Hand-over note after the visit to a specialist maker of small packing machines, who sells through dealers.

They want a three-arm delta picking robot to hang over a conveyor and move light goods from belt to tray. The dealers' customers are small bakeries and packers who now pick by hand. Sales should be about 100 robots a year, at a middle price.

**Work**
- Payload 3 kg including the tool, over a 500 mm circle, with at least 120 mm of vertical travel on the whole circle. The tool never has to turn.
- The full payload is thrown sideways at 5 g and lifted at 2 g.
- With light goods, 150 picks a minute over a path 25 mm up, 305 mm across and 25 mm down, there and back.
- Repeatability 0.3 mm.

**Fitting in**
- It hangs from a flat frame by M12 screws from above. The cell builder can cut the frame to suit.
- The body must stay within a 750 mm circle and weigh no more than 22 kg, so that two people can lift it.
- Existing tools have a 24 mm centring bore 2 mm deep, three M4 screws and a 3 mm pin on a 17 mm circle, and a G1/8 suction cup in the middle.
- Drives' electronics, controller and safety circuits go in a separate cabinet: 230 V for the motors, 24 V for auxiliaries.

**Surroundings**
- Dry indoor halls with crumbs and carton dust, two shifts. Goods lie open below, so no moving joint may have exposed grease.
- The tool must not drop when power goes.
- Trays will be hit. A collision may cost a cheap wearing part, but no arm or gear.
- A dealer's fitter must replace worn joints with hand tools, and restore the zero position after a motor change without measuring equipment.

The maker has a general machine shop and an assembly hall, with regular suppliers for castings, sheet metal, plastics, composites, springs, heat treatment, coatings, drives and electronics.

**Design reasoning**

**What a hard throw asks**

At 5 g, 3 kg pushes sideways with about 150 N. Lifted at 2 g, it weighs on the platform with 90 N. The light cycle lasts 60/150 = 0.4 s, so 305 mm must be crossed in 0.2 s. That means a peak speed of 2 × 0.305/0.2 = 3 m/s. Over an arm of about 160 mm this is some 19 rad/s, or 1,090 degrees a second. Motors therefore stay on the base, and everything below them must be light.

**Arm and rod lengths**

The shoulders lie 105 mm from the centre and the platform's balls 34 mm. At the side of the circle a rod leans by asin(250/rod length). A 360 mm rod leans 44°; a 330 mm rod would lean 49°, beyond the 47° that the joints allow.

With a 160 mm arm, the whole circle is reached from 230 to 365 mm below the shoulders, measured at the balls. The arm then swings from about −54° to just under +100°. A 140 mm arm would have to swing from −68° to +109°. A 200 mm arm swings less, but needs a quarter more torque for the same force at the elbow.

**Three drives in a pinwheel**

Motors standing upright would make a narrower body, but need bevel gears with their own backlash. I lay each motor level, in line with its reducer and shoulder, and let the three follow each other round the plate. The motors' tails reach a circle of 2 × √(307² + 134²) = 670 mm.

At mid-circle with level arms, 150 N sideways puts 150/(1.5 × 0.64) = 156 N into one rod pair, and 156 × 0.77 × 0.16 = 19 N m on its shoulder. Along the bottom rim I estimate 42 N m.

A 400 W servo gives 1.27 N m rated, 3.8 N m peak and 5,000 rpm at most. Through 20:1 at 94 % this is 24 N m rated, 71 N m peak and 1,500 degrees a second. A 30:1 reducer stops at 1,000 degrees a second, which is too slow; 10:1 gives only 36 N m at peak. A torque limit at the reducer's rated 40 N m would fall 10 N m short of a full throw along that rim. The drives are therefore limited to 55 N m, within the reducer's peak of 72 N m. The reducer's 3 arcmin of backlash is 160 × 3/3,438 = 0.14 mm at the elbow.

The arm overhangs the reducer's output, which saves an outer bearing and a second bracket. At 55 N m the elbow sees 344 N square to the arm. That alone puts 344 × 68.5/23 = 1,020 N on the front output bearing. Leaning rods also tilt the output, and the supplier must confirm the reducer's tilting load.

**Joints that run dry and let go**

Ordinary rod ends can't swing 44°, and universal joints on needle rollers need grease and add weight. Each rod end is therefore an open cup on a hardened steel ball, with a dry acetal liner. Two springs across each end of a rod pair hold the cups on. Each is stretched from 37 to 46 mm at 4.85 N/mm, and pulls with about 40 N once play is taken up. A blow that spreads a pair should take the cups off at an estimated 80 to 130 N, before arms or gears suffer.

The rods are carbon tube, 8 mm outside and 5 mm inside, bonded into aluminium sockets. One buckles at π² × 130,000 × 170.4/360² = 1,690 N. I estimate 450 N on a rod in the hardest throw and 1,030 N in a jam before the drives trip at 55 N m. The same tube in aluminium would buckle before that, at about 910 N.

Such a jam also tries to tip the ball studs, whose balls stand 12 mm off their seats. Tightened to 6 kN, a seat would open at 820 N. The studs are therefore tightened to 8 kN. With the seat's core radius of 1.64 mm, this keeps it shut up to 8,000 × 1.64/12 = 1,090 N. Its edge then bears 300 MPa. 6061-T6 would yield there at about 275 MPa, so arms and platform are of 7075-T6, which bears over 400 MPa. The stud's hardened neck is bent with about 510 MPa, and yields only above some 1,300 MPa. Tightening by torque scatters by some 20%, though. At 6.4 kN a seat opens at 875 N, so the seats must be made wider before release.

**Plate, brackets, arms and platform**

A 20 mm aluminium plate carries three brackets, each set by two dowels. Its edge is cut back at the arms so that they can rise past it. The bracket has a 14 mm wall bored for the reducer, a 12 mm shelf under the plate, and two ribs 79 mm apart that clear the reducer's 76 mm flange. The arm is cranked so that its rod pair centres on the leg's radial line. The platform is an open three-winged frame with the tool flange under its hub.

**Zero without instruments**

With an arm straight down, a ground pin slides through it into the bracket, 40 mm from the shoulder, and the encoder is set to 90°. Each of the two fits has up to 0.024 mm of play. With the pin tilted in the bracket, the arm can lie about 0.05 mm off at the pin, which is 0.05 × 160/40 = 0.2 mm at the elbow. The pin is kept in one of three posts under the plate. The posts also take a dial gauge's holder for checking.

**Making a hundred a year**

Plate and brackets are milled from 6061-T6, arms and platform from 7075-T6. The brackets' seats would need machining on a casting too, so a pattern isn't worth buying for 300 a year. Motor adapters, posts, sockets and liners are turned. The 1,200 ball studs are turned from 420 stainless, hardened and ground. Stirrups, which hold the spring hooks, are laser-cut and bent, and the springs are coiled from patented wire. Only the 2,400 small spring bushes are moulded. Motors with brakes and encoders, reducers, tubes, standard pins and screws are bought.

**Cables, air, assembly and service**

Two connectors on each motor's tail take the cabinet's cables, so none crosses a moving joint. The vacuum hose alone follows the platform, to an M5 port on top of its hub.

Each bracket, reducer, adapter and motor is built on the bench and screwed under the plate from above. The screw heads lie 2 mm below the mounting face. A rod pair gets its springs while slack and is spread over its arm's balls. The arm is then screwed to its reducer, and the platform is sprung in last. For service a cup is pulled off by hand, and a pin pushed through its socket drives out the worn liner.

**Check against the brief**

- Payload at 5 g sideways: not yet shown. Along the bottom rim the payload alone needs 42 N m. The platform and the rods' lower halves, 0.24 kg, add 42 × 0.24/3 = 3.4 N m. Arms and motor rotors add 0.018 kg m² × 240 rad/s² = 4.3 N m. That makes 50 N m, and the drives allow 55. Friction must fit into the rest, so the torque has to be measured; a higher limit would also need stronger stud seats. Heavy tools must be centred.
- Lift at 2 g: met by estimate, with about 15 N m at the rim.
- 500 mm circle with 120 mm of travel: met, with 135 mm.
- 150 picks a minute: to be tested. Speed is in hand, and I estimate 20 N m even for a 0.3 s cycle.
- Repeatability 0.3 mm: doubtful at the bottom rim. Backlash takes 0.14 mm at the elbow. Where two arms hang straight down, their opposed play can shift the platform by 0.14 × 0.58/0.184 = 0.44 mm, and joint wear comes on top. Reducers with 1 arcmin would cut the 0.44 to 0.15 mm; the rest is to be tested.
- 750 mm circle: met, with 670 mm.
- 22 kg: met by estimate, at about 18 kg. Motors and reducers make up 3 × (2.33 + 1.70) = 12.1 kg.
- M12 frame screws and tool pattern: met. At the top of the work space the arms rise above the mounting face, so the frame must be open above them from 140 mm outward.
- Separate cabinet with 230 V and 24 V: met, through six connectors.
- No exposed grease: met. The ball joints run dry, and the reducers are sealed.
- Two shifts among crumbs and dust: to be tested. The cups have no seals, so dust can wear their liners; if these don't last, the cups need boots.
- Tool held without power: each motor has a spring-applied brake; to be tested.
- Collisions: to be tested. A straight jam doesn't spread the rods, so the torque limit has to end it. That doesn't stop the rotors' momentum: at 19 rad/s an axis holds about 0.018 × 19²/2 = 3.2 J. To stay within the reducer's 72 N m, tray and linkage must give by 2 × 3.2/72 = 0.09 rad, or 14 mm at the elbow. A stiff tray won't, so the tool needs a yielding mount. The liner's rim beds in, and it must be inspected afterwards. The test must also show that a liner still holds its ball after a jam of 1,030 N. Even in hard work a new liner's rim is loaded to about its yield and settles by some hundredths of a millimetre.
- Service with hand tools and zeroing by pin: met.
- Middle price: not costed; quotes for motors and reducers are needed first.

design.py (build123d, millimetres) builds the pieces and their assembly, and ends with product, the parts list, where each made piece names the folder of its shop programs. Its other words: bodies: what moves as one, the first standing still; joins: how the copies of a body hold; joints: a tree, each at 0 in the pose drawn; loops: pins that close a linkage; couples: gears, screws, belts and cables; springs: their two ends; cables: drawn only; order: each copy with the way it comes from, and how far; show: about six seconds of the product at work; stands: false if it is held, hung or bolted down; mounted: what a wall, door or bench holds; carries: the load of its use; yearly: how many are made in a year; spec: the ratings, loads, sizes and flows of such a product; drives: what moves each axis; tools: tool points with their payload. Part 1 of 2:

FILE: design.py
"""Three-arm delta picking robot: 3 kg payload, 500 mm working diameter. Millimetres and degrees."""
import math

from build123d import *


# ---- Linkage. Leg 1 points along -y; the others follow about z.
LEGS = (0, 120, 240)
SIDES = (1, -1)                             # of a leg: toward its motor, away from it
SHOULDER_DROP, SHOULDER_R = 100, 105
ARM_L, ROD_L, PLATFORM_R = 160, 360, 34
PAIR = 64                                   # from ball to ball of a rod pair
ARM_ANGLE = 1
ARM_RANGE = (-56, 100)                      # below level; it reaches the 500 circle from 230 to 365 under the shoulders

# ---- Places along a shoulder, from the middle of its leg toward the motor
HUB_FACE, OUTPUT_FACE, BRACKET_FACE, REDUCER_SEAT, ADAPTER_FACE, MOTOR_SEAT = 17, 33, 40, 54, 96, 116

# ---- Threads: pitch, tap drill, clearance hole; ISO 4762 head diameter, key and its depth
PITCH = {4: 0.7, 5: 0.8, 6: 1, 8: 1.25, 10: 1.5, 12: 1.75}
TAP_DRILL = {4: 3.3, 5: 4.2, 6: 5, 8: 6.8, 10: 8.5, 12: 10.2}
CLEAR = {4: 4.5, 5: 5.5, 6: 6.6, 8: 9}
HEAD = {4: (7, 3, 2.2), 5: (8.5, 4, 2.75), 6: (10, 5, 3.3), 8: (13, 6, 4.4)}
REAM_STOCK, REAM_ROOM = 0.2, 1              # a dowel's hole is drilled so much smaller, and so much deeper
LEAD_IN = 0.4                               # at the mouth of every seat and on every spigot
RELIEF_R = 0.8                              # in the corners of the reliefs of hardened pieces

# ---- Base plate
PLATE_T, PLATE_BORE = 20, 70
PLATE_FLAT = 105                            # from the centre to each of the six flats
LOBE_W, LOBE_L = PLATE_FLAT - BRACKET_FACE, 95
LOBE_R, NOTCH_R, FLAT_R = 4, 6.5, 20
BOLT_M, BOLT_L, BOLT_SINK, BOLT_SINK_D = 8, 20, 10, 15
BOLT_ROWS, BOLT_SPAN = (60, 90), 70         # along the shoulder, across it
HANG_M, HANG_ROW, HANG_AT = 12, 77, (30, 118)       # threads for the frame
POST_AT = (-60, 7)
DOWEL_D, DOWEL_L, DOWEL_ROW, DOWEL_SPAN = 6, 20, 49, 40
DOWEL_IN_BRACKET, DOWEL_IN_PLATE = 12, 10
DOWEL_SLOT = 7                              # a bracket's second dowel stands in a slot, H7 wide, that points at the first; their distance may differ by 0.5

# ---- Bracket
BRACKET_TOP, BRACKET_LOW, BRACKET_R = SHOULDER_DROP - PLATE_T, 47, 20
WALL_T, SHELF_T = REDUCER_SEAT - BRACKET_FACE, 12
RIB_T, RIB_GAP, RIB_H, RIB_R = 6, 79, 30, 8.5
RIB_KNEE, RIB_TOE = 52, -10                 # above the shoulder

# ---- Zeroing: with an arm straight down, the setting pin slides through it into its bracket, and the encoder is set to 90 degrees
ZERO_D, ZERO_R = 5, 40                      # the bracket's hole and the width of the arm's slot, both H7
ZERO_SLOT = 6                               # the slot lies along the arm, so the two radii may differ by 0.5
ZERO_POCKET_D, ZERO_FLOOR = 10, 25          # a pocket leads to the slot; its floor, along the shoulder, stops the pin

# ---- Zeroing post: its foot takes the holder of a dial gauge, for checking the zeroed arms
POST_D, POST_L, POST_M, POST_STUD = 15, 50, 10, 14
POST_RELIEF_D, POST_RELIEF_L = 7.8, 3
POST_FLATS, POST_FLATS_AT, POST_FLATS_L = 13, 14, 10
POST_TAP, POST_TAP_L, POST_HOLE_L = 8, 15, 42

# ---- Setting pin: between uses it is screwed into the foot of the first post, which guards its nose; lengths from its grip
NOSE_PLAY, NOSE_L, NOSE_LEAD = 0.008, 26, 1.5               # g6: 0.004 to 0.024 of play in H7
NOSE_RELIEF_D, NOSE_RELIEF_L, CENTRE_D = 4.4, 2, 2
STOW_L, STOW_RELIEF_D, STOW_RELIEF_L = 12, 6.2, 2.8
GRIP_L, GRIP_FLATS_L, GRIP_EDGE = 16, 8, 1

# ---- Reducer: two planetary stages, 5 x 4
OUTPUT_D, OUTPUT_PILOT, OUTPUT_PCD = 40, 20, 31.5           # ISO 9409-1-31.5-7-M5: rim h8, recess H7, circle
ARM_M, ARM_SCREWS, ARM_SCREW_L, OUTPUT_TAP_L = 5, 7, 25, 12
PIN_D, PIN_ANGLE, PIN_DEPTH = 5, 180, 6                     # the standard's pin hole, H7, takes the circle's eighth place
SPIGOT_D, SPIGOT_AT, BODY_D = 64, 3, 72
FLANGE_W, FLANGE_T, FLANGE_D, FLANGE_PCD, FLANGE_M, FLANGE_SCREW_L = 76, 8, 102, 90, 6, 16
FLANGE_TAP_L = 10
FLANGE_AT, REDUCER_L = REDUCER_SEAT - OUTPUT_FACE, ADAPTER_FACE - OUTPUT_FACE
MODULE, RING_Z, PLANETS = 0.6, 72, 3
FAST_SUN, SLOW_SUN = 18, 24
FAST_PLANET, SLOW_PLANET = (RING_Z - FAST_SUN) // 2, (RING_Z - SLOW_SUN) // 2
FAST_RATIO, SLOW_RATIO = 1 + RING_Z / FAST_SUN, 1 + RING_Z / SLOW_SUN
FAST_ORBIT, SLOW_ORBIT = MODULE * (FAST_SUN + FAST_PLANET) / 2, MODULE * (SLOW_SUN + SLOW_PLANET) / 2
FAST_AT, FAST_W, SLOW_AT, SLOW_W, END_PLAY = 45.5, 8, 19, 12, 0.2
PLANET_PIN, NEEDLE_D, SLOW_PIN_AT, SLOW_PIN_L = 5, 8, 14, 22
OUTPUT_BEARING, OUTPUT_BEARINGS_AT = (40, 52, 7), (9, 32)   # 61808
OUTPUT_SEAL = (46, 56, 5)
LIP_GRIP, SEAL_PRESS = 0.9, 0.3                             # on the diameter: a seal's lip on its shaft, its rim in its bore
INPUT_BEARING, INPUT_BEARING_AT = (17, 26, 5), 58           # 61803
RING_AT, BACK_AT = OUTPUT_BEARINGS_AT[1] + OUTPUT_BEARING[2], 57
NUT_D, NUT_T, NUT_PITCH, NUT_SLOT = 45, 3.5, 1, (1.2, 4)
CARRIER_END, CARRIER_GAP = RING_AT + NUT_T, 0.5
STAGE_AT, STAGE_END = CARRIER_END + CARRIER_GAP, BACK_AT - CARRIER_GAP
COLLAR_D, COLLAR_AT, COLLAR_L, CLAMP_OFF, CLAMP_M, CLAMP_L, CLAMP_SEAT = 30, 68, 11, 9.5, 4, 12, 4

# ---- Motor adapter
ADAPTER_L = MOTOR_SEAT - ADAPTER_FACE
ADAPTER_PCD, ADAPTER_M, ADAPTER_SCREW_L, ADAPTER_SINK, ADAPTER_SINK_D = 60, 4, 25, 5, 8
MOTOR_TAP_L = 10
ACCESS_AT = COLLAR_AT + COLLAR_L / 2 - REDUCER_L
PLUG_M, PLUG_L, PLUG_SEAT, PLUG_SEAT_D = 5, 8, 28, 10       # a screw closes the key's way to the clamp screw

# ---- Servo motor
MOTOR_W, MOTOR_L, MOTOR_FLANGE_T, MOTOR_FLANGE_D = 58, 194, 8, 79
MOTOR_FACE_D, MOTOR_FACE_T = 68, 2.5        # the round face of the flange
MOTOR_PILOT, MOTOR_PILOT_L, MOTOR_PCD, MOTOR_M, MOTOR_SCREW_L = 40, 2.5, 63, 4, 16
SHAFT_D, SHAFT_L = 11, 23
GROOVE_R, MOTOR_BORE, COVER_AT, COVER_WALL, COVER_EDGE, COVER_DOME = 4, 50, 163, 5, 6, 140
MOTOR_BEARING, MOTOR_BEARINGS_AT = (12, 28, 8), (4, 122)    # 6001
MOTOR_SEAL = (12, 22, 4)
STACK_AT, STACK_L, STATOR_BORE, AIR_GAP, SLOTS, POLES = 26, 80, 28, 0.5, 12, 10
SLOT_R, SLOT_SIZE, END_TURN = 18.5, (7, 4.6), 9
SHIELD_AT, BRAKE_AT, BRAKE_D, MAGNET_L, DISC_AT, DISC_T = 120, 132, 40, 16, 151.5, 3
ENCODER_AT, CODE_AT, BOARD_AT, BOARD_D, BOARD_T = 158, 164, 168, 36, 1.6
LEAD_WAY, LEAD_WAY_D = 22, 5
GRUB_D, GRUB_L, GRUB_KEY, GRUB_AT = 2.5, 3, 1.3, 15         # set screws in flange and housing
CONNECTOR_AT, CONNECTOR_SPAN, CONNECTOR_H, CONNECTOR_L = 176, 26, 26, 35
CONNECTOR_D, BARREL_D, BARREL_L, INSERT_D, CONNECTOR_WAY = 21, 20, 17, 16, 9
FOOT_T, FOOT_SCREW, FOOT_SCREW_AT, BEAD_D, BEAD_W = 2.5, (3.4, 1.5), (8.8, 9.3), 22, 1.5

# ---- Upper arm: a cranked blade that flares to the elbow
HUB_R, TIP_R, TIP_W = 26, 5, 40
BOSS_D, BOSS_H = 2 * TIP_R, 2               # under each stud, so that a rod swings 47 degrees to either side; the work space takes 44
BLADE_W = TIP_W - 2 * BOSS_H
BACK_R, CROWN_R, CROWN_H = 600, 80, 28
BELLY_R, CROOK_R, CROOK_H = 200, 40, 4
FLARE_TO = 147
PILOT_L, FIT = 3, 0.02

# ---- Arm dowel: a shouldered diamond pin, pressed into the arm. The pilot centres the arm and the pin's two lands clock it, so their distance may differ by 0.06
PIN_SHANK_L, PIN_PRESS = 18, 0.02           # r6 in the arm's H7 hole, 0.003 to 0.023 tight
PIN_COLLAR_D, PIN_COLLAR_T = 7, 2           # it stops the press, and is shut in between the arm and the output flange
PIN_SINK_D, PIN_SINK = 7.5, 2.2             # the collar's recess in the arm
PIN_HEAD_L, PIN_LAND, PIN_FLANK = 5, 1, 30  # the head slides into the output flange; its four flanks fall away from the lands at this angle

# ---- Ball stud; lengths from the ball's centre. Tightened to 7.3 N m (8 kN), its seat stays shut up to 1090 N on the ball, with 300 MPa at its edge, which takes 7075-T6
BALL_D, NECK_D, NECK_FOOT_D, NECK_BLEND = 10, 4.5, 6, 1.2
STAND_OFF = (PAIR - TIP_W) / 2
STUD_COLLAR_D, STUD_COLLAR_L, STUD_FLATS, STUD_FLATS_L = BOSS_D, 3.7, 8, 2.5        # the flats end above the seat, which is a whole ring
STUD_M, STUD_L, STUD_RELIEF_D, STUD_RELIEF_L = 5, 11, 3.8, 2.4
STUD_TAP_L, STUD_LEAD = 12.5, 0.3
BALL_PLAY = 0.1                             # against the loose liner; its press fit takes up half of this, and the rest stays as running play

# ---- Socket and rod; lengths from the ball's centre
SOCKET_D, SOCKET_CROWN, SOCKET_L, SOCKET_NECK, SOCKET_BLEND, SOCKET_FLAT_R, SOCKET_FLAT_BLEND = 17, 8.2, 40, 8, 10, 13, 2
FERRULE_D, FERRULE_AT, FERRULE_CONE = 11, 26, 3
LINER_D, LINER_L, LINER_CORNER, LINER_PRESS = 12, 6, 5, 0.05
SKIRT = 1                                                   # cup and liner run on straight past the ball's equator, so the rod's force bears clear of the rim
MOUTH_LEAD, RIM_BREAK, PUSH_OUT_D = 0.3, 0.15, 2
CUP_LIFT = BALL_D / 2 + SKIRT + 0.2                         # a cup is drawn back so far to pass over its ball
TUBE_D, TUBE_BORE, TUBE_GPA, BOND_LINE = 8, 5, 130, 0.1     # the springs' 1.3 N m bow a rod 0.9 mm, and it buckles at 1690 N
BORE_AT, TUBE_AT = 26, 26.5                                 # the tube doesn't bottom: the bonding jig sets the rod's length

# ---- Springs and their anchors
ANCHOR_AT, ANCHOR_D, ANCHOR_L, ANCHOR_RIDGE_D = 16, 3, 16, 3.08
BUSH_D, BUSH_L, BUSH_FLANGE_D, BUSH_FLANGE_T, BUSH_PLAY = 5, 3.2, 7, 0.9, 0.2
STIRRUP_T, STIRRUP_GAP, STIRRUP_W, STIRRUP_EYE_D, STIRRUP_PLAY = 1, 10.4, 4, 7.6, 0.3
STIRRUP_WEB, STIRRUP_REACH = (7, 8.8), 9                    # from the pin: the web's two edges, the middle of the hook's wire
TONGUE_D, TONGUE_L, HOOK_SLOT = 4.8, 2.6, (2.4, 1.4)
# Patented spring wire EN 10270-1 DH, 2170 MPa; 4.85 N/mm. With the bushes' play taken up and the rods bowed, each spring pulls 40 N (790 MPa in the hooks).
# While a cup is lifted over its ball it pulls 68 N: 1350 MPa in the hooks, which bear 1630, and 720 in the coils, which bear 980.
SPRING_D, SPRING_WIRE, SPRING_COILS, SPRING_FREE = 7.5, 1.25, 21, 37    # both lengths are between the middles of the hooks' wire
SPRING_L, SPRING_OFF = PAIR - 2 * STIRRUP_REACH, (STIRRUP_GAP + STIRRUP_T) / 2

# ---- Platform: three open wings round a hub, each with a bar as thick as its studs' collars
PLATFORM_T, BAR_W, BAR_EDGE, WING_OUT, WING_IN = 9, STUD_COLLAR_D, 4, 4, 3.2
WEB_TOP = PLATFORM_T - BAR_W / 2                            # at the bars, the web's underside is flush with theirs
WING_NOTCH_R, WINDOW_R = 4.5, 2.2
TOOL_D, TOOL_L = 24, 7                                      # the tool flange's rim, h7, centres the tool
HAUNCH, HAUNCH_D = 3.5, 44                                  # from this circle to the flange, the wings' underside sweeps down by so much
TOOL_ROOT = 2                                               # the haunch runs into the flange with this radius
HUB_D, WINDOW_SINK = TOOL_D + 1, 8                          # inside this circle the windows end on the flange, so far below the web's top
TOOL_PCD, TOOL_M, TOOL_TAP_L = 17, 4, 7                     # three threads, between the wings
TOOL_PIN_D, TOOL_PIN_L = 3, 5                               # H7, on the same circle, toward leg 1; it clocks the tool
G18_D, G18_PITCH, G18_CORE, G18_L, AIR_DEPTH = 9.728, 0.907, 8.8, 8, 10     # G1/8 for the suction cup
PORT_M = 5                                                  # on top, for the vacuum hose's fitting

ON_END = (Align.CENTER, Align.CENTER, Align.MIN)
HANGING = (Align.CENTER, Align.CENTER, Align.MAX)


def polar(r, angle):
    return r * math.cos(math.radians(angle)), r * math.sin(math.radians(angle))


def turned(point, angle):
    return tuple(Vector(*point).rotate(Axis.Z, angle))[:2]


def circle_of(pcd, count, first=0):
    return [polar(pcd / 2, first + 360 * k / count) for k in range(count)]


def on_legs(points):
    return [turned(p, leg) for leg in LEGS for p in points]


def meeting(a, ra, b, rb, side):
    """The point that lies ra from a and rb from b, left (1) or right (-1) of the way from a to b."""
    a, way = Vector(*a), Vector(*b) - Vector(*a)
    along = (ra ** 2 - rb ** 2 + way.length ** 2) / (2 * way.length)
    return a + way.normalized() * along + way.normalized().rotate(Axis.Z, 90 * side) * math.sqrt(ra ** 2 - along ** 2)


def toward(a, b, distance):
    return Vector(a) + (Vector(b) - Vector(a)).normalized() * distance


def section(*points):
    """Half the section of a round piece about z, from (diameter, z) corners."""
    with BuildSketch(Plane.XZ) as sketch:
        with BuildLine():
            Polyline(*[(d / 2, z) for d, z in points], close=True)
        make_face()
    return sketch.sketch


def ring(bore, outside, start, end):
    return section((bore, start), (outside, start), (outside, end), (bore, end))


def relief(d, start, length):
    """Half the section of a groove with round corners, down to that diameter."""
    with BuildSketch(Plane.XZ, mode=Mode.PRIVATE) as groove:
        with Locations((d / 2, start)):
            RectangleRounded(2 * d, length, RELIEF_R, align=(Align.MIN, Align.MIN))
    return groove.sketch_local


def seat(d, depth, lead=LEAD_IN):
    """The room of a hole that goes down from z = 0, with a lead-in at its mouth."""
    with BuildPart(mode=Mode.PRIVATE) as room:
        revolve(section((0, 0), (d + 2 * lead, 0), (d, -lead), (d, -depth), (0, -depth)), Axis.Z)
    return room.part


def blind(d, depth, core, more, lead=0):
    """The room of a tapped or reamed hole that goes down from z = 0, with the drilled hole beyond it."""
    mouth = [(d + 2 * lead, 0), (d, -lead)] if lead else [(d, 0)]
    with BuildPart(mode=Mode.PRIVATE) as room:
        revolve(section((0, 0), *mouth, (d, -depth), (core, -depth), (core, -depth - more), (0, -depth - more - core / 2 * math.tan(math.radians(20)))), Axis.Z)
    return room.part


def tapped(m, depth, lead=0):
    return blind(m, depth, TAP_DRILL[m], 2 * PITCH[m], lead)


def reamed(d, depth):
    return blind(d, depth, d - REAM_STOCK, REAM_ROOM, LEAD_IN)


BOLTS = [(-row, -SHOULDER_R + s * BOLT_SPAN / 2) for row in BOLT_ROWS for s in SIDES]
DOWELS = [(-DOWEL_ROW, -SHOULDER_R + s * DOWEL_SPAN / 2) for s in SIDES]
HOLE_DOWEL, SLOT_DOWEL = DOWELS
HANGERS = [(-HANG_ROW, -y) for y in HANG_AT]
BRACKET_BOLTS = [(s * BOLT_SPAN / 2, BRACKET_TOP, row - BRACKET_FACE) for row in BOLT_ROWS for s in SIDES]
BRACKET_DOWELS = [(s * DOWEL_SPAN / 2, BRACKET_TOP, DOWEL_ROW - BRACKET_FACE) for s in SIDES]
FLANGE_HOLES = circle_of(FLANGE_PCD, 4, 45)
ADAPTER_HOLES = circle_of(ADAPTER_PCD, 4)
MOTOR_HOLES = circle_of(MOTOR_PCD, 4, 45)
ARM_PIN, *ARM_HOLES = circle_of(OUTPUT_PCD, ARM_SCREWS + 1, PIN_ANGLE)
ARM_ZERO, BRACKET_ZERO = (ZERO_R, 0), (0, -ZERO_R)
TOOL_HOLES, TOOL_PIN = on_legs([(0, TOOL_PCD / 2)]), (0, -TOOL_PCD / 2)


# ======== Made pieces

def plate_outline():
    tip = SHOULDER_R + LOBE_L / 2
    corners = [((-PLATE_FLAT, -tip), LOBE_R), ((-BRACKET_FACE, -tip), LOBE_R), ((-BRACKET_FACE, -PLATE_FLAT), NOTCH_R),
               ((PLATE_FLAT * math.tan(math.radians(15)), -PLATE_FLAT), FLAT_R)]
    with BuildSketch() as outline:
        Polygon(*on_legs([p for p, _ in corners]), align=None)
        for point, radius in corners:
            fillet([outline.vertices().sort_by_distance(p)[0] for p in on_legs([point])], radius)
    return outline.sketch


def dowel_slots():
    with BuildSketch() as slots:
        with Locations(*[Rot(0, 0, leg) * Pos(SLOT_DOWEL) for leg in LEGS]):
            SlotOverall(DOWEL_SLOT, DOWEL_D, rotation=90)
    return slots.sketch


def make_base_plate():
    """Its top, which bolts to the frame, is z = 0. Every edge of both faces is broken."""
    with BuildPart() as plate:
        extrude(plate_outline(), -PLATE_T)
        Hole(PLATE_BORE / 2)
        with Locations(*on_legs(BOLTS)):
            CounterBoreHole(CLEAR[BOLT_M] / 2, BOLT_SINK_D / 2, BOLT_SINK)
        with Locations(*on_legs(HANGERS)):
            Hole(HANG_M / 2)
        with Locations(*on_legs([POST_AT])):
            Hole(POST_M / 2)
        with BuildSketch(Plane.XY.offset(-PLATE_T)):
            add(dowel_slots())
        extrude(amount=DOWEL_IN_PLATE, mode=Mode.SUBTRACT)
        chamfer(plate.edges().group_by(Axis.Z)[-1] + plate.edges().group_by(Axis.Z)[0], LEAD_IN)
        with Locations(*[Location((*p, -PLATE_T), (180, 0, 0)) for p in on_legs([HOLE_DOWEL])]):
            add(reamed(DOWEL_D, DOWEL_IN_PLATE), mode=Mode.SUBTRACT)
    return plate.part


def bracket_outline():
    with BuildSketch() as outline:
        with Locations((0, -BRACKET_LOW)):
            Rectangle(LOBE_L, BRACKET_LOW + BRACKET_TOP, align=(Align.CENTER, Align.MIN))
        fillet(outline.vertices().group_by(Axis.Y)[0], BRACKET_R)
    return outline.sketch


def rib_outline():
    """Shelf and both ribs, seen from the motor."""
    under = BRACKET_TOP - SHELF_T
    inset = LOBE_L / 2 - RIB_GAP / 2 - RIB_T
    blend = math.sqrt(RIB_R ** 2 - (RIB_R - inset) ** 2)
    with BuildSketch() as outline:
        with BuildLine():
            Polyline((0, BRACKET_TOP), (LOBE_L / 2, BRACKET_TOP), (LOBE_L / 2, under))
            RadiusArc((LOBE_L / 2, under), (RIB_GAP / 2 + RIB_T, under - blend), -RIB_R)
            Polyline((RIB_GAP / 2 + RIB_T, under - blend), (RIB_GAP / 2 + RIB_T, RIB_TOE - RIB_R), (RIB_GAP / 2, RIB_TOE - RIB_R), (RIB_GAP / 2, under - RIB_R))
            RadiusArc((RIB_GAP / 2, under - RIB_R), (RIB_GAP / 2 - RIB_R, under), -RIB_R)
            Line((RIB_GAP / 2 - RIB_R, under), (0, under))
            mirror(about=Plane.YZ)
        make_face()
    return outline.sketch


def make_bracket():
    """z runs along the shoulder toward the motor, y is up; the face toward the arm is z = 0."""
    with BuildPart() as bracket:
        extrude(rib_outline(), WALL_T + RIB_H, dir=(0, 0, 1))
        with BuildSketch(Plane.YZ) as slope:
            Polygon((RIB_KNEE, WALL_T + RIB_H), (-BRACKET_LOW, WALL_T + RIB_H), (-BRACKET_LOW, WALL_T), (RIB_TOE, WALL_T), align=None)
            fillet(slope.vertices().sort_by_distance((RIB_TOE, WALL_T))[0], RIB_R)
        extrude(amount=LOBE_L, both=True, mode=Mode.SUBTRACT)
        extrude(bracket_outline(), WALL_T)
        with Locations((0, BRACKET_TOP, 0)):
            Box(LOBE_L, SHELF_T, LOBE_W, align=(Align.CENTER, Align.MAX, Align.MIN))
        with Locations((0, 0, WALL_T)):
            add(seat(SPIGOT_D, WALL_T), mode=Mode.SUBTRACT)     # H7, for the reducer's spigot
        with Locations(*[(*p, WALL_T) for p in FLANGE_HOLES]):
            add(tapped(FLANGE_M, FLANGE_TAP_L), mode=Mode.SUBTRACT)
        with Locations(Location((*BRACKET_ZERO, 0), (180, 0, 0))):
            add(seat(ZERO_D, WALL_T), mode=Mode.SUBTRACT)
        with Locations(*[Location(p, (-90, 0, 0)) for p in BRACKET_BOLTS]):
            Cylinder(BOLT_M / 2, SHELF_T + RIB_R, align=HANGING, mode=Mode.SUBTRACT)
        with Locations(*[Location(p, (-90, 0, 0)) for p in BRACKET_DOWELS]):
            add(reamed(DOWEL_D, DOWEL_IN_BRACKET), mode=Mode.SUBTRACT)
    return bracket.part


def make_post():
    """Its shoulder is z = 0, and its stud points up."""
    start = PITCH[POST_M] * 0.7
    with BuildPart() as post:
        revolve(section((0, POST_STUD), (POST_M - 2 * start, POST_STUD), (POST_M, POST_STUD - start), (POST_M, POST_RELIEF_L), (POST_RELIEF_D, POST_RELIEF_L),
                        (POST_RELIEF_D, 0), (POST_D, 0), (POST_D, 1 - POST_L), (POST_D - 2, -POST_L), (0, -POST_L)), Axis.Z)
        with Locations(Location((0, 0, -POST_L), (180, 0, 0))):
            add(blind(POST_TAP, POST_TAP_L, TAP_DRILL[POST_TAP], POST_HOLE_L - POST_TAP_L, LEAD_IN), mode=Mode.SUBTRACT)
        with Locations(*[(0, s * (POST_FLATS + POST_D) / 2, -POST_FLATS_AT) for s in SIDES]):
            Box(POST_D, POST_D, POST_FLATS_L, mode=Mode.SUBTRACT)
    return post.part


def make_setting_pin():
    """The face of its grip is z = 0, and its ground nose points up. The post's spanner fits the grip."""
    nose, start, end = ZERO_D - NOSE_PLAY, PITCH[POST_TAP] * 0.7, STOW_L + NOSE_L
    point = nose - 2 * NOSE_LEAD * math.tan(math.radians(20))
    with BuildPart() as pin:
        revolve(section((0, end - CENTRE_D / 2 / math.tan(math.radians(30))), (CENTRE_D, end), (point, end), (nose, end - NOSE_LEAD), (nose, STOW_L),
                        (POST_TAP - 2 * start, STOW_L), (POST_TAP, STOW_L - start), (POST_TAP, 0),
                        (POST_D, 0), (POST_D, GRIP_EDGE - GRIP_L), (POST_D - 2 * GRIP_EDGE, -GRIP_L), (0, -GRIP_L)), Axis.Z)
        with BuildSketch(Plane.XZ):
            add([relief(STOW_RELIEF_D, 0, STOW_RELIEF_L), relief(NOSE_RELIEF_D, STOW_L, NOSE_RELIEF_L)])
        revolve(axis=Axis.Z, mode=Mode.SUBTRACT)
        with Locations(*[(0, s * (POST_FLATS + POST_D) / 2, -GRIP_L) for s in SIDES]):
            Box(POST_D, POST_D, GRIP_FLATS_L, align=ON_END, mode=Mode.SUBTRACT)
    return pin.part


def make_adapter():
    """One bore centres the reducer's spigot at z = 0 and the motor's at the other end."""
    with BuildPart() as adapter:
        Cylinder(BODY_D / 2, ADAPTER_L, align=ON_END)
        Hole(MOTOR_PILOT / 2)
        chamfer(adapter.edges().filter_by(GeomType.CIRCLE), LEAD_IN)
        with Locations(*[(*p, ADAPTER_L) for p in ADAPTER_HOLES]):
            CounterBoreHole(CLEAR[ADAPTER_M] / 2, ADAPTER_SINK_D / 2, ADAPTER_SINK)
        with Locations(*[(*p, ADAPTER_L) for p in MOTOR_HOLES]):
            add(tapped(MOTOR_M, MOTOR_TAP_L), mode=Mode.SUBTRACT)
        with Locations(Location((CLAMP_OFF, -PLUG_SEAT, ACCESS_AT), (90, 0, 0))):
            Cylinder(PLUG_SEAT_D / 2, PLUG_SEAT, align=ON_END, mode=Mode.SUBTRACT)
            Cylinder(PLUG_M / 2, PLUG_SEAT, align=HANGING, mode=Mode.SUBTRACT)
    return adapter.part


def arm_outline():
    """The arm from the side: a back that bends down over a crown to the tip, and a belly that arches clear of the springs."""
    hub, tip = Vector(0, 0), Vector(ARM_L, 0)
    crown, crook = (Vector(ARM_L - math.sqrt(off ** 2 - y ** 2), y) for off, y in ((CROWN_R - TIP_R, CROWN_H - CROWN_R), (CROOK_R + TIP_R, CROOK_H - CROOK_R)))
    back = meeting(hub, BACK_R - HUB_R, crown, BACK_R - CROWN_R, -1)
    belly = meeting(hub, BELLY_R + HUB_R, crook, BELLY_R - CROOK_R, -1)
    a, knee, b = toward(back, hub, BACK_R), toward(back, crown, BACK_R), toward(crown, tip, CROWN_R)
    c, d, e = toward(crook, tip, CROOK_R), toward(belly, crook, BELLY_R), toward(belly, hub, BELLY_R)
    with BuildSketch() as outline:
        with BuildLine():
            RadiusArc(a, knee, BACK_R)
            RadiusArc(knee, b, CROWN_R)
            ThreePointArc(b, (ARM_L + TIP_R, 0), c)
            RadiusArc(c, d, -CROOK_R)
            RadiusArc(d, e, -BELLY_R)
            ThreePointArc(e, (-HUB_R, 0), a)
        make_face()
    return outline.sketch


def zero_slot():
    with BuildSketch() as slot:
        with Locations(ARM_ZERO):
            SlotOverall(ZERO_SLOT, ZERO_D)
    return slot.sketch


def make_upper_arm():
    """x runs from the shoulder to the elbow, y is up, z toward the motor; z = 0 is the middle of the elbow."""
    with BuildPart() as arm:
        extrude(arm_outline(), OUTPUT_FACE + TIP_W, both=True)
        with BuildSketch(Plane.XZ):
            with BuildLine():
                Polyline((FLARE_TO, -BLADE_W / 2), (ARM_L + HUB_R, -BLADE_W / 2), (ARM_L + HUB_R, BLADE_W / 2), (FLARE_TO, BLADE_W / 2), (HUB_R, OUTPUT_FACE),
                         (-2 * HUB_R, OUTPUT_FACE), (-2 * HUB_R, HUB_FACE), (HUB_R, HUB_FACE))
                TangentArc((HUB_R, HUB_FACE), (FLARE_TO, -BLADE_W / 2), tangent=(1, 0))
            make_face()
        extrude(amount=2 * HUB_R, both=True, mode=Mode.INTERSECT)
        with Locations((ARM_L, 0)):
            Cylinder(BOSS_D / 2, TIP_W)
        with Locations((0, 0, OUTPUT_FACE)):
            Cylinder((OUTPUT_PILOT - FIT) / 2, PILOT_L, align=ON_END)      # pilot in the output flange
        chamfer(arm.edges().group_by(Axis.Z)[-1], LEAD_IN)
        with Locations(*ARM_HOLES):
            Hole(CLEAR[ARM_M] / 2)
        with Locations((*ARM_PIN, OUTPUT_FACE - PIN_SINK)):
            Cylinder(PIN_SINK_D / 2, PIN_SINK, align=ON_END, mode=Mode.SUBTRACT)
            add(seat(PIN_D, OUTPUT_FACE - HUB_FACE), mode=Mode.SUBTRACT)
        with Locations((*ARM_ZERO, 0)):
            Cylinder(ZERO_POCKET_D / 2, ZERO_FLOOR, align=ON_END, mode=Mode.SUBTRACT)
        extrude(zero_slot(), OUTPUT_FACE, mode=Mode.SUBTRACT)
        chamfer(arm.faces().filter_by(Plane.XY).filter_by_position(Axis.Z, ZERO_FLOOR - 1, ZERO_FLOOR + 1)[0].inner_wires()[0].edges(), LEAD_IN)
        with Locations((ARM_L, 0, TIP_W / 2), Location((ARM_L, 0, -TIP_W / 2), (180, 0, 0))):
            add(tapped(STUD_M, STUD_TAP_L, STUD_LEAD), mode=Mode.SUBTRACT)
    return arm.part


def stud_section():
    r, collar, start = (BALL_D - BALL_PLAY) / 2, STUD_COLLAR_L - STAND_OFF, PITCH[STUD_M] * 0.7
    root, foot = (NECK_D / 2, -math.sqrt(r ** 2 - NECK_D ** 2 / 4)), (NECK_FOOT_D / 2, collar)
    with BuildSketch(Plane.XZ) as half:
        with BuildLine():
            ThreePointArc((0, r), (r, 0), root)
            Polyline(root, foot, (STUD_COLLAR_D / 2, collar), (STUD_COLLAR_D / 2, -STAND_OFF), (STUD_M / 2, -STAND_OFF), (STUD_M / 2, start - STAND_OFF - STUD_L),
                     (STUD_M / 2 - start, -STAND_OFF - STUD_L), (0, -STAND_OFF - STUD_L), (0, r))
        make_face()
        fillet([half.vertices().sort_by_distance(p)[0] for p in (root, foot)], NECK_BLEND)
        fillet(half.vertices().sort_by_distance((STUD_M / 2, -STAND_OFF))[0], RELIEF_R)
        add(relief(STUD_RELIEF_D, -STAND_OFF - STUD_RELIEF_L, STUD_RELIEF_L), mode=Mode.SUBTRACT)
    return half.sketch


def make_ball_stud():
    """The ball's centre is the origin, and the thread points down. The ball is ground whole, over its pole."""
    with BuildPart() as stud:
        revolve(stud_section(), Axis.Z)
        with Locations(*[(0, s * (STUD_FLATS + STUD_COLLAR_D) / 2, STUD_COLLAR_L - STAND_OFF) for s in SIDES]):
            Box(STUD_COLLAR_D, STUD_COLLAR_D, 2 * STUD_FLATS_L, mode=Mode.SUBTRACT)
    return stud.part


def socket_section():
    r = SOCKET_D / 2
    root = (SOCKET_NECK / 2, math.sqrt(r ** 2 - SOCKET_NECK ** 2 / 4))
    crown = (math.sqrt(r ** 2 - SOCKET_CROWN ** 2), -SOCKET_CROWN)
    with BuildSketch(Plane.XZ) as half:
        with BuildLine():
            ThreePointArc(crown, (r, 0), root)
            Polyline(root, (SOCKET_NECK / 2, FERRULE_AT - FERRULE_CONE), (FERRULE_D / 2, FERRULE_AT), (FERRULE_D / 2, SOCKET_L - LEAD_IN),
                     (FERRULE_D / 2 - LEAD_IN, SOCKET_L), (0, SOCKET_L), (0, -SOCKET_CROWN), crown)
        make_face()
        fillet(half.vertices().sort_by_distance(root)[0], SOCKET_BLEND)
    return half.sketch


def liner_back(d, lead=0):
    """Half the section of the liner's outside, or of its seat: a land, a round corner and a flat floor."""
    mouth = [(d / 2 + lead, SKIRT), (d / 2, SKIRT - lead)] if lead else [(d / 2, SKIRT)]
    with BuildSketch(Plane.XZ) as half:
        with BuildLine():
            Polyline((0, -LINER_L), (0, SKIRT), *mouth, (d / 2, -LINER_L), close=True)
        make_face()
        fillet(half.vertices().sort_by_distance((d / 2, -LINER_L))[0], LINER_CORNER)
    return half.sketch


def make_socket():
    """The ball's centre is the origin, the rod leaves along z, and the cup opens toward +x. It wraps half the ball, and the springs hold it on."""
    with BuildPart(mode=Mode.PRIVATE) as cup:
        with Locations((0, 0, SKIRT)):
            Cylinder(SOCKET_FLAT_R, SOCKET_D, align=ON_END)
        fillet(cup.edges().group_by(Axis.Z)[0], SOCKET_FLAT_BLEND)
        revolve(liner_back(LINER_D, MOUTH_LEAD), Axis.Z)
    with BuildPart() as socket:
        revolve(socket_section(), Axis.Z)
        with Locations((0, 0, SOCKET_L)):
            add(seat(TUBE_D + 2 * BOND_LINE, SOCKET_L - BORE_AT), mode=Mode.SUBTRACT)
        with Locations(Rot(0, 90, 0)):
            add(cup.part, mode=Mode.SUBTRACT)
            Hole(PUSH_OUT_D / 2)                                # a pin through it pushes a worn liner out, with about 40 N
        with Locations(Location((0, 0, ANCHOR_AT), (90, 0, 0))):
            Hole(ANCHOR_D / 2)
    return socket.part


def make_liner():
    """The ball's centre is the origin, and the cup opens toward +z. A thumb presses it home, and the ball keeps it there. It runs dry."""
    with BuildPart() as liner:
        revolve(liner_back(LINER_D + LINER_PRESS), Axis.Z)
        Sphere(BALL_D / 2, mode=Mode.SUBTRACT)
        with Locations((0, 0, SKIRT)):
            add(seat(BALL_D, SKIRT, RIM_BREAK), mode=Mode.SUBTRACT)
    return liner.part


def make_spring_bush():
    """The stirrup swings on it. Its flange, on top, is shut in between the socket's neck and the stirrup's cheek."""
    bore, under = ANCHOR_D + BUSH_PLAY, BUSH_L - BUSH_FLANGE_T
    with BuildPart() as bush:
        revolve(section((bore, 0), (BUSH_D - LEAD_IN, 0), (BUSH_D, LEAD_IN / 2), (BUSH_D, under), (BUSH_FLANGE_D, under), (BUSH_FLANGE_D, BUSH_L), (bore, BUSH_L)), Axis.Z)
    return bush.part


def stirrup_cheek():
    """An eye for the bush, and a round tongue with a slot that the spring's curved hook is threaded through."""
    end = STIRRUP_REACH + TONGUE_L - TONGUE_D / 2
    with BuildSketch() as cheek:
        Circle(STIRRUP_EYE_D / 2)
        Rectangle(end, STIRRUP_W, align=(Align.MIN, Align.CENTER))
        with Locations((end, 0)):
            Circle(TONGUE_D / 2)
        Circle((BUSH_D + STIRRUP_PLAY) / 2, mode=Mode.SUBTRACT)
        with Locations((STIRRUP_REACH + (SPRING_WIRE - HOOK_SLOT[0]) / 2, 0)):
            SlotOverall(*HOOK_SLOT, mode=Mode.SUBTRACT)
    return cheek.sketch


STIRRUP_BEND = STIRRUP_W / 2 + STIRRUP_T / 2        # where the web's bends begin


def make_stirrup():
    """It straddles a socket's neck and holds two springs. The pin lies along z, and the springs pull along x."""
    with BuildPart() as stirrup:
        with BuildSketch(Plane.YZ.offset(STIRRUP_WEB[0])):
            RectangleRounded(2 * STIRRUP_BEND + 4 * STIRRUP_T, STIRRUP_GAP + 2 * STIRRUP_T, 2 * STIRRUP_T)
            RectangleRounded(2 * STIRRUP_BEND + 2 * STIRRUP_T, STIRRUP_GAP, STIRRUP_T, mode=Mode.SUBTRACT)
            split(bisect_by=Plane.YZ.offset(HOOK_SLOT[1]))
        extrude(amount=STIRRUP_WEB[1] - STIRRUP_WEB[0])
        for side in SIDES:
            with BuildSketch(Plane.XY.offset(side * STIRRUP_GAP / 2)):
                add(stirrup_cheek())
            extrude(amount=side * STIRRUP_T)
    return stirrup.part


def make_spring():
    """A tension spring at its fitted length; coils and hooks are drawn as one tube"""
    with BuildPart() as spring:
        revolve(ring(SPRING_D - 2 * SPRING_WIRE, SPRING_D, 0, SPRING_L), Axis.Z)
    return spring.part


def platform_outline():
    out, slope = PLATFORM_R + BAR_W / 2, math.tan(math.radians(60))
    heel = (TIP_W / 2 - WING_OUT / math.cos(math.radians(30))) * slope
    notch = polar(2 * WING_OUT, -30)
    with BuildSketch() as outline:
        Polygon(*on_legs([(-TIP_W / 2, -heel), (-TIP_W / 2, -out), (TIP_W / 2, -out), (TIP_W / 2, -heel), notch]), align=None)
        fillet([outline.vertices().sort_by_distance(p)[0] for p in on_legs([notch])], WING_NOTCH_R)
    return outline.sketch


def platform_windows():
    far = PLATFORM_R - BAR_W / 2
    half = (far - 2 * WING_IN) * math.tan(math.radians(30))
    with BuildSketch() as windows:
        for leg in LEGS:
            Polygon(*[turned(p, leg) for p in ((0, -2 * WING_IN), (-half, -far), (half, -far))], align=None)
        fillet(windows.vertices(), WINDOW_R)
    return windows.sketch


def window_openings():
    """What of each window goes right through, beside the tool flange."""
    with BuildSketch() as openings:
        add(platform_windows())
        Circle(HUB_D / 2, mode=Mode.SUBTRACT)
        fillet(openings.vertices().sort_by_distance((0, 0))[:2 * len(LEGS)], WINDOW_R)
    return openings.sketch


def platform_web():
    """What lies inside the three bars."""
    with BuildSketch() as web:
        RegularPolygon(PLATFORM_R - BAR_W / 2, len(LEGS), major_radius=False, rotation=90)
    return web.sketch


def flange_section():
    """Half the section of the tool flange, with the wings' haunch and the radius at its root."""
    rim, under, tool_face = (TOOL_D - FIT) / 2, -BAR_W / 2, -BAR_W / 2 - TOOL_L
    toe, root = (HAUNCH_D / 2, under), (rim, under - HAUNCH)
    with BuildSketch(Plane.XZ) as half:
        with BuildLine():
            Polyline(toe, (HAUNCH_D / 2, 0), (0, 0), (0, tool_face), (rim - LEAD_IN, tool_face), (rim, tool_face + LEAD_IN), root)
            TangentArc(toe, root, tangent=(-1, 0))
        make_face()
        fillet(half.vertices().sort_by_distance(root)[0], TOOL_ROOT)
    return half.sketch


def make_platform():
    """The six balls lie in the plane z = 0. The tool flange lies under the hub."""
    tool_face, blank = -BAR_W / 2 - TOOL_L, 2 * PAIR
    with BuildPart() as platform:
        extrude(platform_outline(), BAR_W / 2, both=True)
        fillet([platform.edges().sort_by_distance((*p, s * BAR_W / 2))[0] for p in on_legs([(0, -PLATFORM_R - BAR_W / 2)]) for s in SIDES], BAR_EDGE)
        with BuildSketch(Plane.XY.offset(WEB_TOP)):
            add(platform_web())
        extrude(amount=BAR_W, mode=Mode.SUBTRACT)
        revolve(flange_section(), Axis.Z)
        with BuildSketch(Plane.XY.offset(BAR_W / 2)):
            Circle(blank)
            add(platform_outline(), mode=Mode.SUBTRACT)
            add(window_openings())
        extrude(amount=-BAR_W - TOOL_L, mode=Mode.SUBTRACT)
        with BuildSketch(Plane.XY.offset(WEB_TOP)):
            add(platform_windows())
        extrude(amount=-WINDOW_SINK, mode=Mode.SUBTRACT)
        with Locations(*[Location((*p, tool_face), (180, 0, 0)) for p in TOOL_HOLES]):
            add(tapped(TOOL_M, TOOL_TAP_L), mode=Mode.SUBTRACT)
        with Locations(Location((*TOOL_PIN, tool_face), (180, 0, 0))):
            add(reamed(TOOL_PIN_D, TOOL_PIN_L), mode=Mode.SUBTRACT)
        with Locations((0, 0, tool_face)):
            Cylinder(G18_D / 2, G18_L, align=ON_END, mode=Mode.SUBTRACT)
            Cylinder(G18_CORE / 2, AIR_DEPTH, align=ON_END, mode=Mode.SUBTRACT)
        Hole(PORT_M / 2)
        with Locations(*[Rot(0, 0, leg) * Location((s * TIP_W / 2, -PLATFORM_R, 0), (0, 90 * s, 0)) for leg in LEGS for s in SIDES]):
            add(tapped(STUD_M, STUD_TAP_L, STUD_LEAD), mode=Mode.SUBTRACT)
    return platform.part


# ======== Standard parts

def make_cap_screw(m, length):
    head, key, depth = HEAD[m]
    tip = min(0.12 * m, 0.6)
    with BuildPart() as screw:
        revolve(section((0, -length), (m - 2 * tip, -length), (m, tip - length), (m, 0), (head, 0), (head, 0.9 * m), (0.9 * head, m), (0, m)), Axis.Z)
        with BuildSketch(Plane.XY.offset(m)):
            RegularPolygon(key / 2, 6, major_radius=False)
        extrude(amount=-depth, mode=Mode.SUBTRACT)
    return screw.part


def make_dowel(d, length):
    with BuildPart() as dowel:
        Cylinder(d / 2, length, align=ON_END)
        chamfer(dowel.edges().filter_by(GeomType.CIRCLE), d / 10)
    return dowel.part


def make_diamond_pin():
    """Its collar stands on z = 0, and its head's lands look along y. The press tool holds it by its flanks."""
    shank, head, lead, end = PIN_D + PIN_PRESS, PIN_D - FIT, PIN_D / 10, PIN_COLLAR_T + PIN_HEAD_L
    land = math.sqrt(head ** 2 - PIN_LAND ** 2) / 2
    waist = PIN_LAND / 2 + land * math.tan(math.radians(PIN_FLANK))
    with BuildPart() as pin:
        revolve(section((0, -PIN_SHANK_L), (shank - 2 * lead, -PIN_SHANK_L), (shank, lead - PIN_SHANK_L), (shank, 0), (PIN_COLLAR_D, 0),
                        (PIN_COLLAR_D, PIN_COLLAR_T), (head, PIN_COLLAR_T), (head, end - lead), (head - 2 * lead, end), (0, end)), Axis.Z)
        with BuildSketch(Plane.XY.offset(PIN_COLLAR_T)):
            Polygon((waist, 0), (PIN_D, 0), (PIN_D, land), (PIN_LAND / 2, land), align=None)
            mirror(about=Plane.XZ)
            mirror(about=Plane.YZ)
        extrude(amount=PIN_HEAD_L, dir=(0, 0, 1), mode=Mode.SUBTRACT)
    return pin.part


def make_grooved_pin():
    """The three ridges that its grooves throw up in its middle third are drawn as one band"""
    with BuildPart() as pin:
        add(make_dowel(ANCHOR_D, ANCHOR_L))
        revolve(section((0, ANCHOR_L / 3), (ANCHOR_D, ANCHOR_L / 3), (ANCHOR_RIDGE_D, 0.4 * ANCHOR_L), (ANCHOR_RIDGE_D, 0.6 * ANCHOR_L),
                        (ANCHOR_D, 2 * ANCHOR_L / 3), (0, 2 * ANCHOR_L / 3)), Axis.Z)
    return pin.part


def make_tube():
    with BuildPart() as tube:
        revolve(ring(TUBE_BORE, TUBE_D, 0, ROD_L - 2 * TUBE_AT), Axis.Z)
    return tube.part


def make_outer_ring(size):
    bore, outside, width = size
    pitch, ball = (bore + outside) / 2, 0.27 * (outside - bore)
    with BuildPart() as outer:
        revolve(ring(pitch + 0.6 * ball, outside, 0, width), Axis.Z)
        with Locations((0, 0, width / 2)):
            Torus(pitch / 2, ball / 2 + 0.03, mode=Mode.SUBTRACT)
    return outer.part


def make_inner_ring(size, balls):
    """Its balls are drawn on it, without their cage"""
    bore, outside, width = size
    pitch, ball = (bore + outside) / 2, 0.27 * (outside - bore)
    with BuildPart() as inner:
        revolve(ring(bore, pitch - 0.6 * ball, 0, width), Axis.Z)
        with Locations((0, 0, width / 2)), PolarLocations(pitch / 2, balls, 180 / balls):
            Sphere(ball / 2, rotation=(0, 90, 0))
    return inner.part


def make_seal(size):
    """A radial lip seal at its free size, its lip toward +z."""
    shaft, outside, width = size[0], size[1] + SEAL_PRESS, size[2]
    with BuildPart() as seal:
        revolve(section((shaft + 2, 0), (outside, 0), (outside, width), (outside - 2.5, width), (outside - 2.5, 1.2), (shaft + 4, 1.2), (shaft + 3, width - 0.5),
                        (shaft, width - 0.5), (shaft - LIP_GRIP, width - 1), (shaft - LIP_GRIP, width - 1.5), (shaft + 1, width - 2.2)), Axis.Z)
    return seal.part


# ======== The reducer, bought as a unit. z runs from its output face toward the motor

def teeth(count, inner=False):
    """The outline of an involute wheel, or of the room in a ring gear, with a tooth on +x. Each flank is two chords"""
    pitch, pressure = MODULE * count / 2, math.radians(20)
    base = pitch * math.cos(pressure)
    low, high = (pitch - 0.85 * MODULE, pitch + 1.25 * MODULE) if inner else (pitch - 1.25 * MODULE, pitch + MODULE)
    thick = math.pi * MODULE / 2 + (0.05 if inner else -0.05)

    def flank(r, side):
        roll = math.acos(min(base / r, 1))
        return side * math.degrees(thick / (2 * pitch) + math.tan(pressure) - pressure - math.tan(roll) + roll)

    steps = [(r, -1) for r in (low, pitch, high)] + [(r, 1) for r in (high, pitch, low)]
    with BuildSketch() as outline:
        Polygon(*[polar(r, 360 * k / count + flank(r, side)) for k in range(count) for r, side in steps], align=None)
    return outline.sketch


def make_reducer_housing():
    """The slow stage's ring gear is cut in it."""
    bearing, ring_at = OUTPUT_BEARING[1], OUTPUT_BEARINGS_AT[0] + OUTPUT_BEARING[2]
    with BuildPart() as housing:
        revolve(section((OUTPUT_SEAL[1], SPIGOT_AT), (SPIGOT_D - FIT - 1, SPIGOT_AT), (SPIGOT_D - FIT, SPIGOT_AT + 0.5), (SPIGOT_D - FIT, FLANGE_AT), (BODY_D, FLANGE_AT),
                        (BODY_D, REDUCER_L), (bearing, REDUCER_L), (bearing, OUTPUT_BEARINGS_AT[1]), (bearing - 4, OUTPUT_BEARINGS_AT[1]), (bearing - 4, SLOW_AT + SLOW_W),
                        (MODULE * SLOW_SUN, SLOW_AT + SLOW_W), (MODULE * SLOW_SUN, SLOW_AT), (bearing - 4, SLOW_AT), (bearing - 4, ring_at), (bearing, ring_at),
                        (bearing, SPIGOT_AT + OUTPUT_SEAL[2]), (OUTPUT_SEAL[1], SPIGOT_AT + OUTPUT_SEAL[2])), Axis.Z)
        with BuildSketch(Plane.XY.offset(FLANGE_AT)):
            Rectangle(FLANGE_W, FLANGE_W)
            Circle(FLANGE_D / 2, mode=Mode.INTERSECT)
            Circle(SPIGOT_D / 2, mode=Mode.SUBTRACT)
            with Locations(*FLANGE_HOLES):
                Circle(CLEAR[FLANGE_M] / 2, mode=Mode.SUBTRACT)
        extrude(amount=FLANGE_T)
        with Locations(*[(*p, REDUCER_L) for p in ADAPTER_HOLES]):
            Cylinder(ADAPTER_M / 2, OUTPUT_TAP_L, align=HANGING, mode=Mode.SUBTRACT)
        extrude(teeth(RING_Z, inner=True), REDUCER_L, mode=Mode.SUBTRACT)
    return housing.part


def make_ring_gear():
    """Of the fast stage."""
    outside = OUTPUT_BEARING[1]
    with BuildPart() as gear:
        revolve(section((outside - 4, RING_AT), (outside, RING_AT), (outside, BACK_AT), (outside - 4, BACK_AT), (outside - 4, FAST_AT + FAST_W),
                        (MODULE * FAST_SUN, FAST_AT + FAST_W), (MODULE * FAST_SUN, FAST_AT), (outside - 4, FAST_AT)), Axis.Z)
        extrude(teeth(RING_Z, inner=True), REDUCER_L, mode=Mode.SUBTRACT)
    return gear.part


def make_back_plate():
    bearing, end = INPUT_BEARING[1], REDUCER_L + MOTOR_PILOT_L
    with BuildPart() as plate:
        revolve(section((bearing - 2.5, BACK_AT), (OUTPUT_BEARING[1], BACK_AT), (OUTPUT_BEARING[1], REDUCER_L), (MOTOR_PILOT - FIT, REDUCER_L), (MOTOR_PILOT - FIT, end),
                        (bearing, end), (bearing, INPUT_BEARING_AT), (bearing - 2.5, INPUT_BEARING_AT)), Axis.Z)
    return plate.part

def planet_windows(orbit, count, start, width):
    """A carrier's three windows. Each is open to the outside, so that its planet slides in before the pin."""
    with BuildPart(mode=Mode.PRIVATE) as windows:
        with BuildSketch(Plane.XY.offset(start - END_PLAY)):
            with PolarLocations(2 * orbit, PLANETS):
                SlotCenterToCenter(2 * orbit, MODULE * (count + 4))
        extrude(amount=width + 2 * END_PLAY)
    return windows.part


def make_output_carrier():
    """Output flange and planet carrier in one. Both bearings and their nut go on from the back, and so do the pins, which it holds at both ends."""
    journal, land, sun = OUTPUT_BEARING[0], OUTPUT_SEAL[0], MODULE * (SLOW_SUN + 3)
    with BuildPart() as carrier:
        revolve(section((0, PILOT_L + 1), (OUTPUT_PILOT, PILOT_L + 1), (OUTPUT_PILOT, LEAD_IN), (OUTPUT_PILOT + 2 * LEAD_IN, 0), (OUTPUT_D, 0), (OUTPUT_D, SPIGOT_AT),
                        (land - 2 * LEAD_IN, SPIGOT_AT), (land, SPIGOT_AT + 1), (land, OUTPUT_BEARINGS_AT[0]), (journal, OUTPUT_BEARINGS_AT[0]), (journal, CARRIER_END),
                        (sun, CARRIER_END), (sun, SLOW_AT - END_PLAY), (0, SLOW_AT - END_PLAY)), Axis.Z)
        add(planet_windows(SLOW_ORBIT, SLOW_PLANET, SLOW_AT, SLOW_W), mode=Mode.SUBTRACT)
        with Locations((0, 0, SLOW_PIN_AT)), PolarLocations(SLOW_ORBIT, PLANETS):
            Cylinder(PLANET_PIN / 2, CARRIER_END, align=ON_END, mode=Mode.SUBTRACT)
        with Locations(*ARM_HOLES):
            Cylinder(ARM_M / 2, OUTPUT_TAP_L, align=ON_END, mode=Mode.SUBTRACT)
        with Locations(Location((*ARM_PIN, 0), (180, 0, 0))):
            add(seat(PIN_D, PIN_DEPTH), mode=Mode.SUBTRACT)
    return carrier.part


def make_bearing_nut():
    """A slotted ring nut on the output carrier's end; it is set to preload the two output bearings, and locked with thread locker."""
    with BuildPart() as nut:
        revolve(ring(OUTPUT_BEARING[0], NUT_D, RING_AT, CARRIER_END), Axis.Z)
        with Locations((0, 0, RING_AT)), PolarLocations(NUT_D / 2, 4):
            Box(2 * NUT_SLOT[0], NUT_SLOT[1], NUT_T, align=ON_END, mode=Mode.SUBTRACT)
    return nut.part


def make_stage_carrier():
    """Carrier of the fast stage, with the slow stage's sun. Its pins are pressed through both cheeks."""
    disc, sun = 2 * FAST_ORBIT + NEEDLE_D + 2, MODULE * (FAST_SUN + 3)
    with BuildPart() as carrier:
        revolve(section((0, SLOW_AT), (MODULE * (SLOW_SUN - 3), SLOW_AT), (MODULE * (SLOW_SUN - 3), STAGE_AT), (disc, STAGE_AT), (disc, STAGE_END),
                        (sun, STAGE_END), (sun, FAST_AT - END_PLAY), (0, FAST_AT - END_PLAY)), Axis.Z)
        add(planet_windows(FAST_ORBIT, FAST_PLANET, FAST_AT, FAST_W), mode=Mode.SUBTRACT)
        with Locations((0, 0, STAGE_AT)), PolarLocations(FAST_ORBIT, PLANETS):
            Cylinder(PLANET_PIN / 2, STAGE_END - STAGE_AT, align=ON_END, mode=Mode.SUBTRACT)
        with BuildSketch(Plane.XY.offset(SLOW_AT)):
            add(teeth(SLOW_SUN), rotation=180 / SLOW_SUN)
        extrude(amount=SLOW_W)
    return carrier.part


def make_planet(count, width):
    with BuildPart() as planet:
        extrude(teeth(count), width)
        Hole(NEEDLE_D / 2)
    return planet.part


def make_needles(width):
    """A planet's needle bearing, drawn as a sleeve"""
    with BuildPart() as needles:
        revolve(ring(PLANET_PIN + 2 * FIT, NEEDLE_D, 0, width), Axis.Z)
    return needles.part


def make_input_shaft():
    """Fast sun, hollow shaft and slit collar, whose screw draws it shut on the motor's shaft."""
    journal, floor = INPUT_BEARING[0], REDUCER_L + ADAPTER_L - SHAFT_L - 0.5
    shoulder, end = INPUT_BEARING_AT + INPUT_BEARING[2], COLLAR_AT + COLLAR_L
    with BuildPart() as shaft:
        revolve(section((0, FAST_AT), (MODULE * (FAST_SUN - 3), FAST_AT), (MODULE * (FAST_SUN - 3), BACK_AT), (journal, BACK_AT), (journal, shoulder), (journal + 2.5, shoulder),
                        (journal + 2.5, COLLAR_AT), (COLLAR_D, COLLAR_AT), (COLLAR_D, end), (SHAFT_D + 2 * LEAD_IN, end), (SHAFT_D, end - LEAD_IN), (SHAFT_D, floor), (0, floor)), Axis.Z)
        with BuildSketch(Plane.XY.offset(FAST_AT)):
            add(teeth(FAST_SUN), rotation=-ARM_ANGLE * SLOW_RATIO * FAST_RATIO)
        extrude(amount=FAST_W)
        with Locations((0, 0, shoulder + 1)):
            Box(COLLAR_D, 1, COLLAR_AT, align=(Align.MIN, Align.CENTER, Align.MIN), mode=Mode.SUBTRACT)
        with Locations(Location((CLAMP_OFF, -CLAMP_SEAT, REDUCER_L + ACCESS_AT), (90, 0, 0))):
            Cylinder(ADAPTER_SINK_D / 2, COLLAR_D, align=ON_END, mode=Mode.SUBTRACT)
            Cylinder(CLEAR[CLAMP_M] / 2, CLAMP_SEAT, align=HANGING, mode=Mode.SUBTRACT)
            Cylinder(CLAMP_M / 2, COLLAR_D, align=HANGING, mode=Mode.SUBTRACT)
    return shaft.part


# ======== The servo motor, bought as a unit. z runs from its mounting face to its tail, y is up

def motor_section(grooves):
    """A square with a groove for the screw's head and key at each of these corners."""
    with BuildSketch() as outline:
        Rectangle(MOTOR_W, MOTOR_W)
        for x, y in grooves:
            with Locations((x + math.copysign(2 * GROOVE_R, x), y + math.copysign(2 * GROOVE_R, y))):
                RectangleRounded(6 * GROOVE_R, 6 * GROOVE_R, GROOVE_R, mode=Mode.SUBTRACT)
    return outline.sketch


FLANGE_GRUB = Location((0, MOTOR_W / 2, MOTOR_FLANGE_T / 2), (-90, 0, 0))
HOUSING_GRUBS = [Location((0, MOTOR_W / 2, GRUB_AT), (-90, 0, 0)), Location((-MOTOR_W / 2, 0, GRUB_AT), (0, -90, 0))]


def make_grub_screw():
    """Its top is z = 0."""
    with BuildPart() as screw:
        Cylinder(GRUB_D / 2, GRUB_L, align=HANGING)
        with BuildSketch():
            RegularPolygon(GRUB_KEY / 2, 6, major_radius=False)
        extrude(amount=-GRUB_L / 2, mode=Mode.SUBTRACT)
    return screw.part


def make_motor_flange():
    outside, pilot = MOTOR_BEARING[1], MOTOR_PILOT - FIT
    with BuildPart() as flange:
        Box(MOTOR_W, MOTOR_W, MOTOR_FLANGE_T, align=ON_END)
        Cylinder(MOTOR_FLANGE_D / 2, MOTOR_FLANGE_T, align=ON_END, mode=Mode.INTERSECT)
        Cylinder(MOTOR_FACE_D / 2, MOTOR_FACE_T, align=ON_END)
        revolve(section((0, -MOTOR_PILOT_L), (pilot - 2 * LEAD_IN, -MOTOR_PILOT_L), (pilot, LEAD_IN - MOTOR_PILOT_L), (pilot, 0), (MOTOR_BORE, 0),
                        (MOTOR_BORE, MOTOR_FLANGE_T + 5), (0, MOTOR_FLANGE_T + 5)), Axis.Z)
        Hole(MOTOR_SEAL[1] / 2)
        with Locations((0, 0, MOTOR_BEARINGS_AT[0])):
            Cylinder(outside / 2, STACK_AT, align=ON_END, mode=Mode.SUBTRACT)
        with Locations(*MOTOR_HOLES):
            Hole(CLEAR[MOTOR_M] / 2)
        with Locations(FLANGE_GRUB):
            add(seat(GRUB_D, GRUB_L), mode=Mode.SUBTRACT)
    return flange.part


def make_motor_housing():
    with BuildPart() as housing:
        with BuildSketch(Plane.XY.offset(MOTOR_FLANGE_T)):
            add(motor_section(MOTOR_HOLES))
            Circle(MOTOR_BORE / 2, mode=Mode.SUBTRACT)
        extrude(amount=COVER_AT - MOTOR_FLANGE_T)
        with Locations(*HOUSING_GRUBS):
            add(seat(GRUB_D, GRUB_L), mode=Mode.SUBTRACT)
    return housing.part


def make_motor_cover():
    with BuildPart() as cover:
        with BuildSketch(Plane.XY.offset(COVER_AT)) as outline:
            add(motor_section(MOTOR_HOLES[2:]))
            fillet(outline.vertices().group_by(Axis.Y)[-1], COVER_EDGE)
        extrude(amount=MOTOR_L)
        with Locations((0, 0, MOTOR_L - COVER_DOME)):
            Sphere(COVER_DOME, rotation=(0, 90, 0), mode=Mode.INTERSECT)
        Cylinder(MOTOR_BORE / 2, MOTOR_L - COVER_WALL, align=ON_END, mode=Mode.SUBTRACT)
        with Locations(*MOTOR_HOLES[:2]):
            Hole(GROOVE_R * 0.75)                               # lets a long key through to the flange's screws
        with Locations(*[Location((s * CONNECTOR_SPAN / 2, 0, CONNECTOR_AT), (-90, 0, 0)) for s in SIDES]):
            Cylinder(CONNECTOR_WAY / 2, MOTOR_W, align=ON_END, mode=Mode.SUBTRACT)
    return cover.part


def slots():
    with BuildSketch(Plane.XY.offset(STACK_AT)) as sketch:
        with PolarLocations(SLOT_R, SLOTS):
            Rectangle(*SLOT_SIZE)
    return sketch.sketch


def make_stator():
    with BuildPart() as stator:
        revolve(ring(STATOR_BORE, MOTOR_BORE, STACK_AT, STACK_AT + STACK_L), Axis.Z)
        extrude(slots(), STACK_L, mode=Mode.SUBTRACT)
    return stator.part


def make_winding():
    with BuildPart() as winding:
        for start in (STACK_AT - END_TURN, STACK_AT + STACK_L):
            revolve(ring(STATOR_BORE + 1, MOTOR_BORE - 3, start, start + END_TURN), Axis.Z)
        chamfer(winding.edges().group_by(Axis.Z)[0] + winding.edges().group_by(Axis.Z)[-1], 2)
        extrude(slots(), STACK_L)
    return winding.part
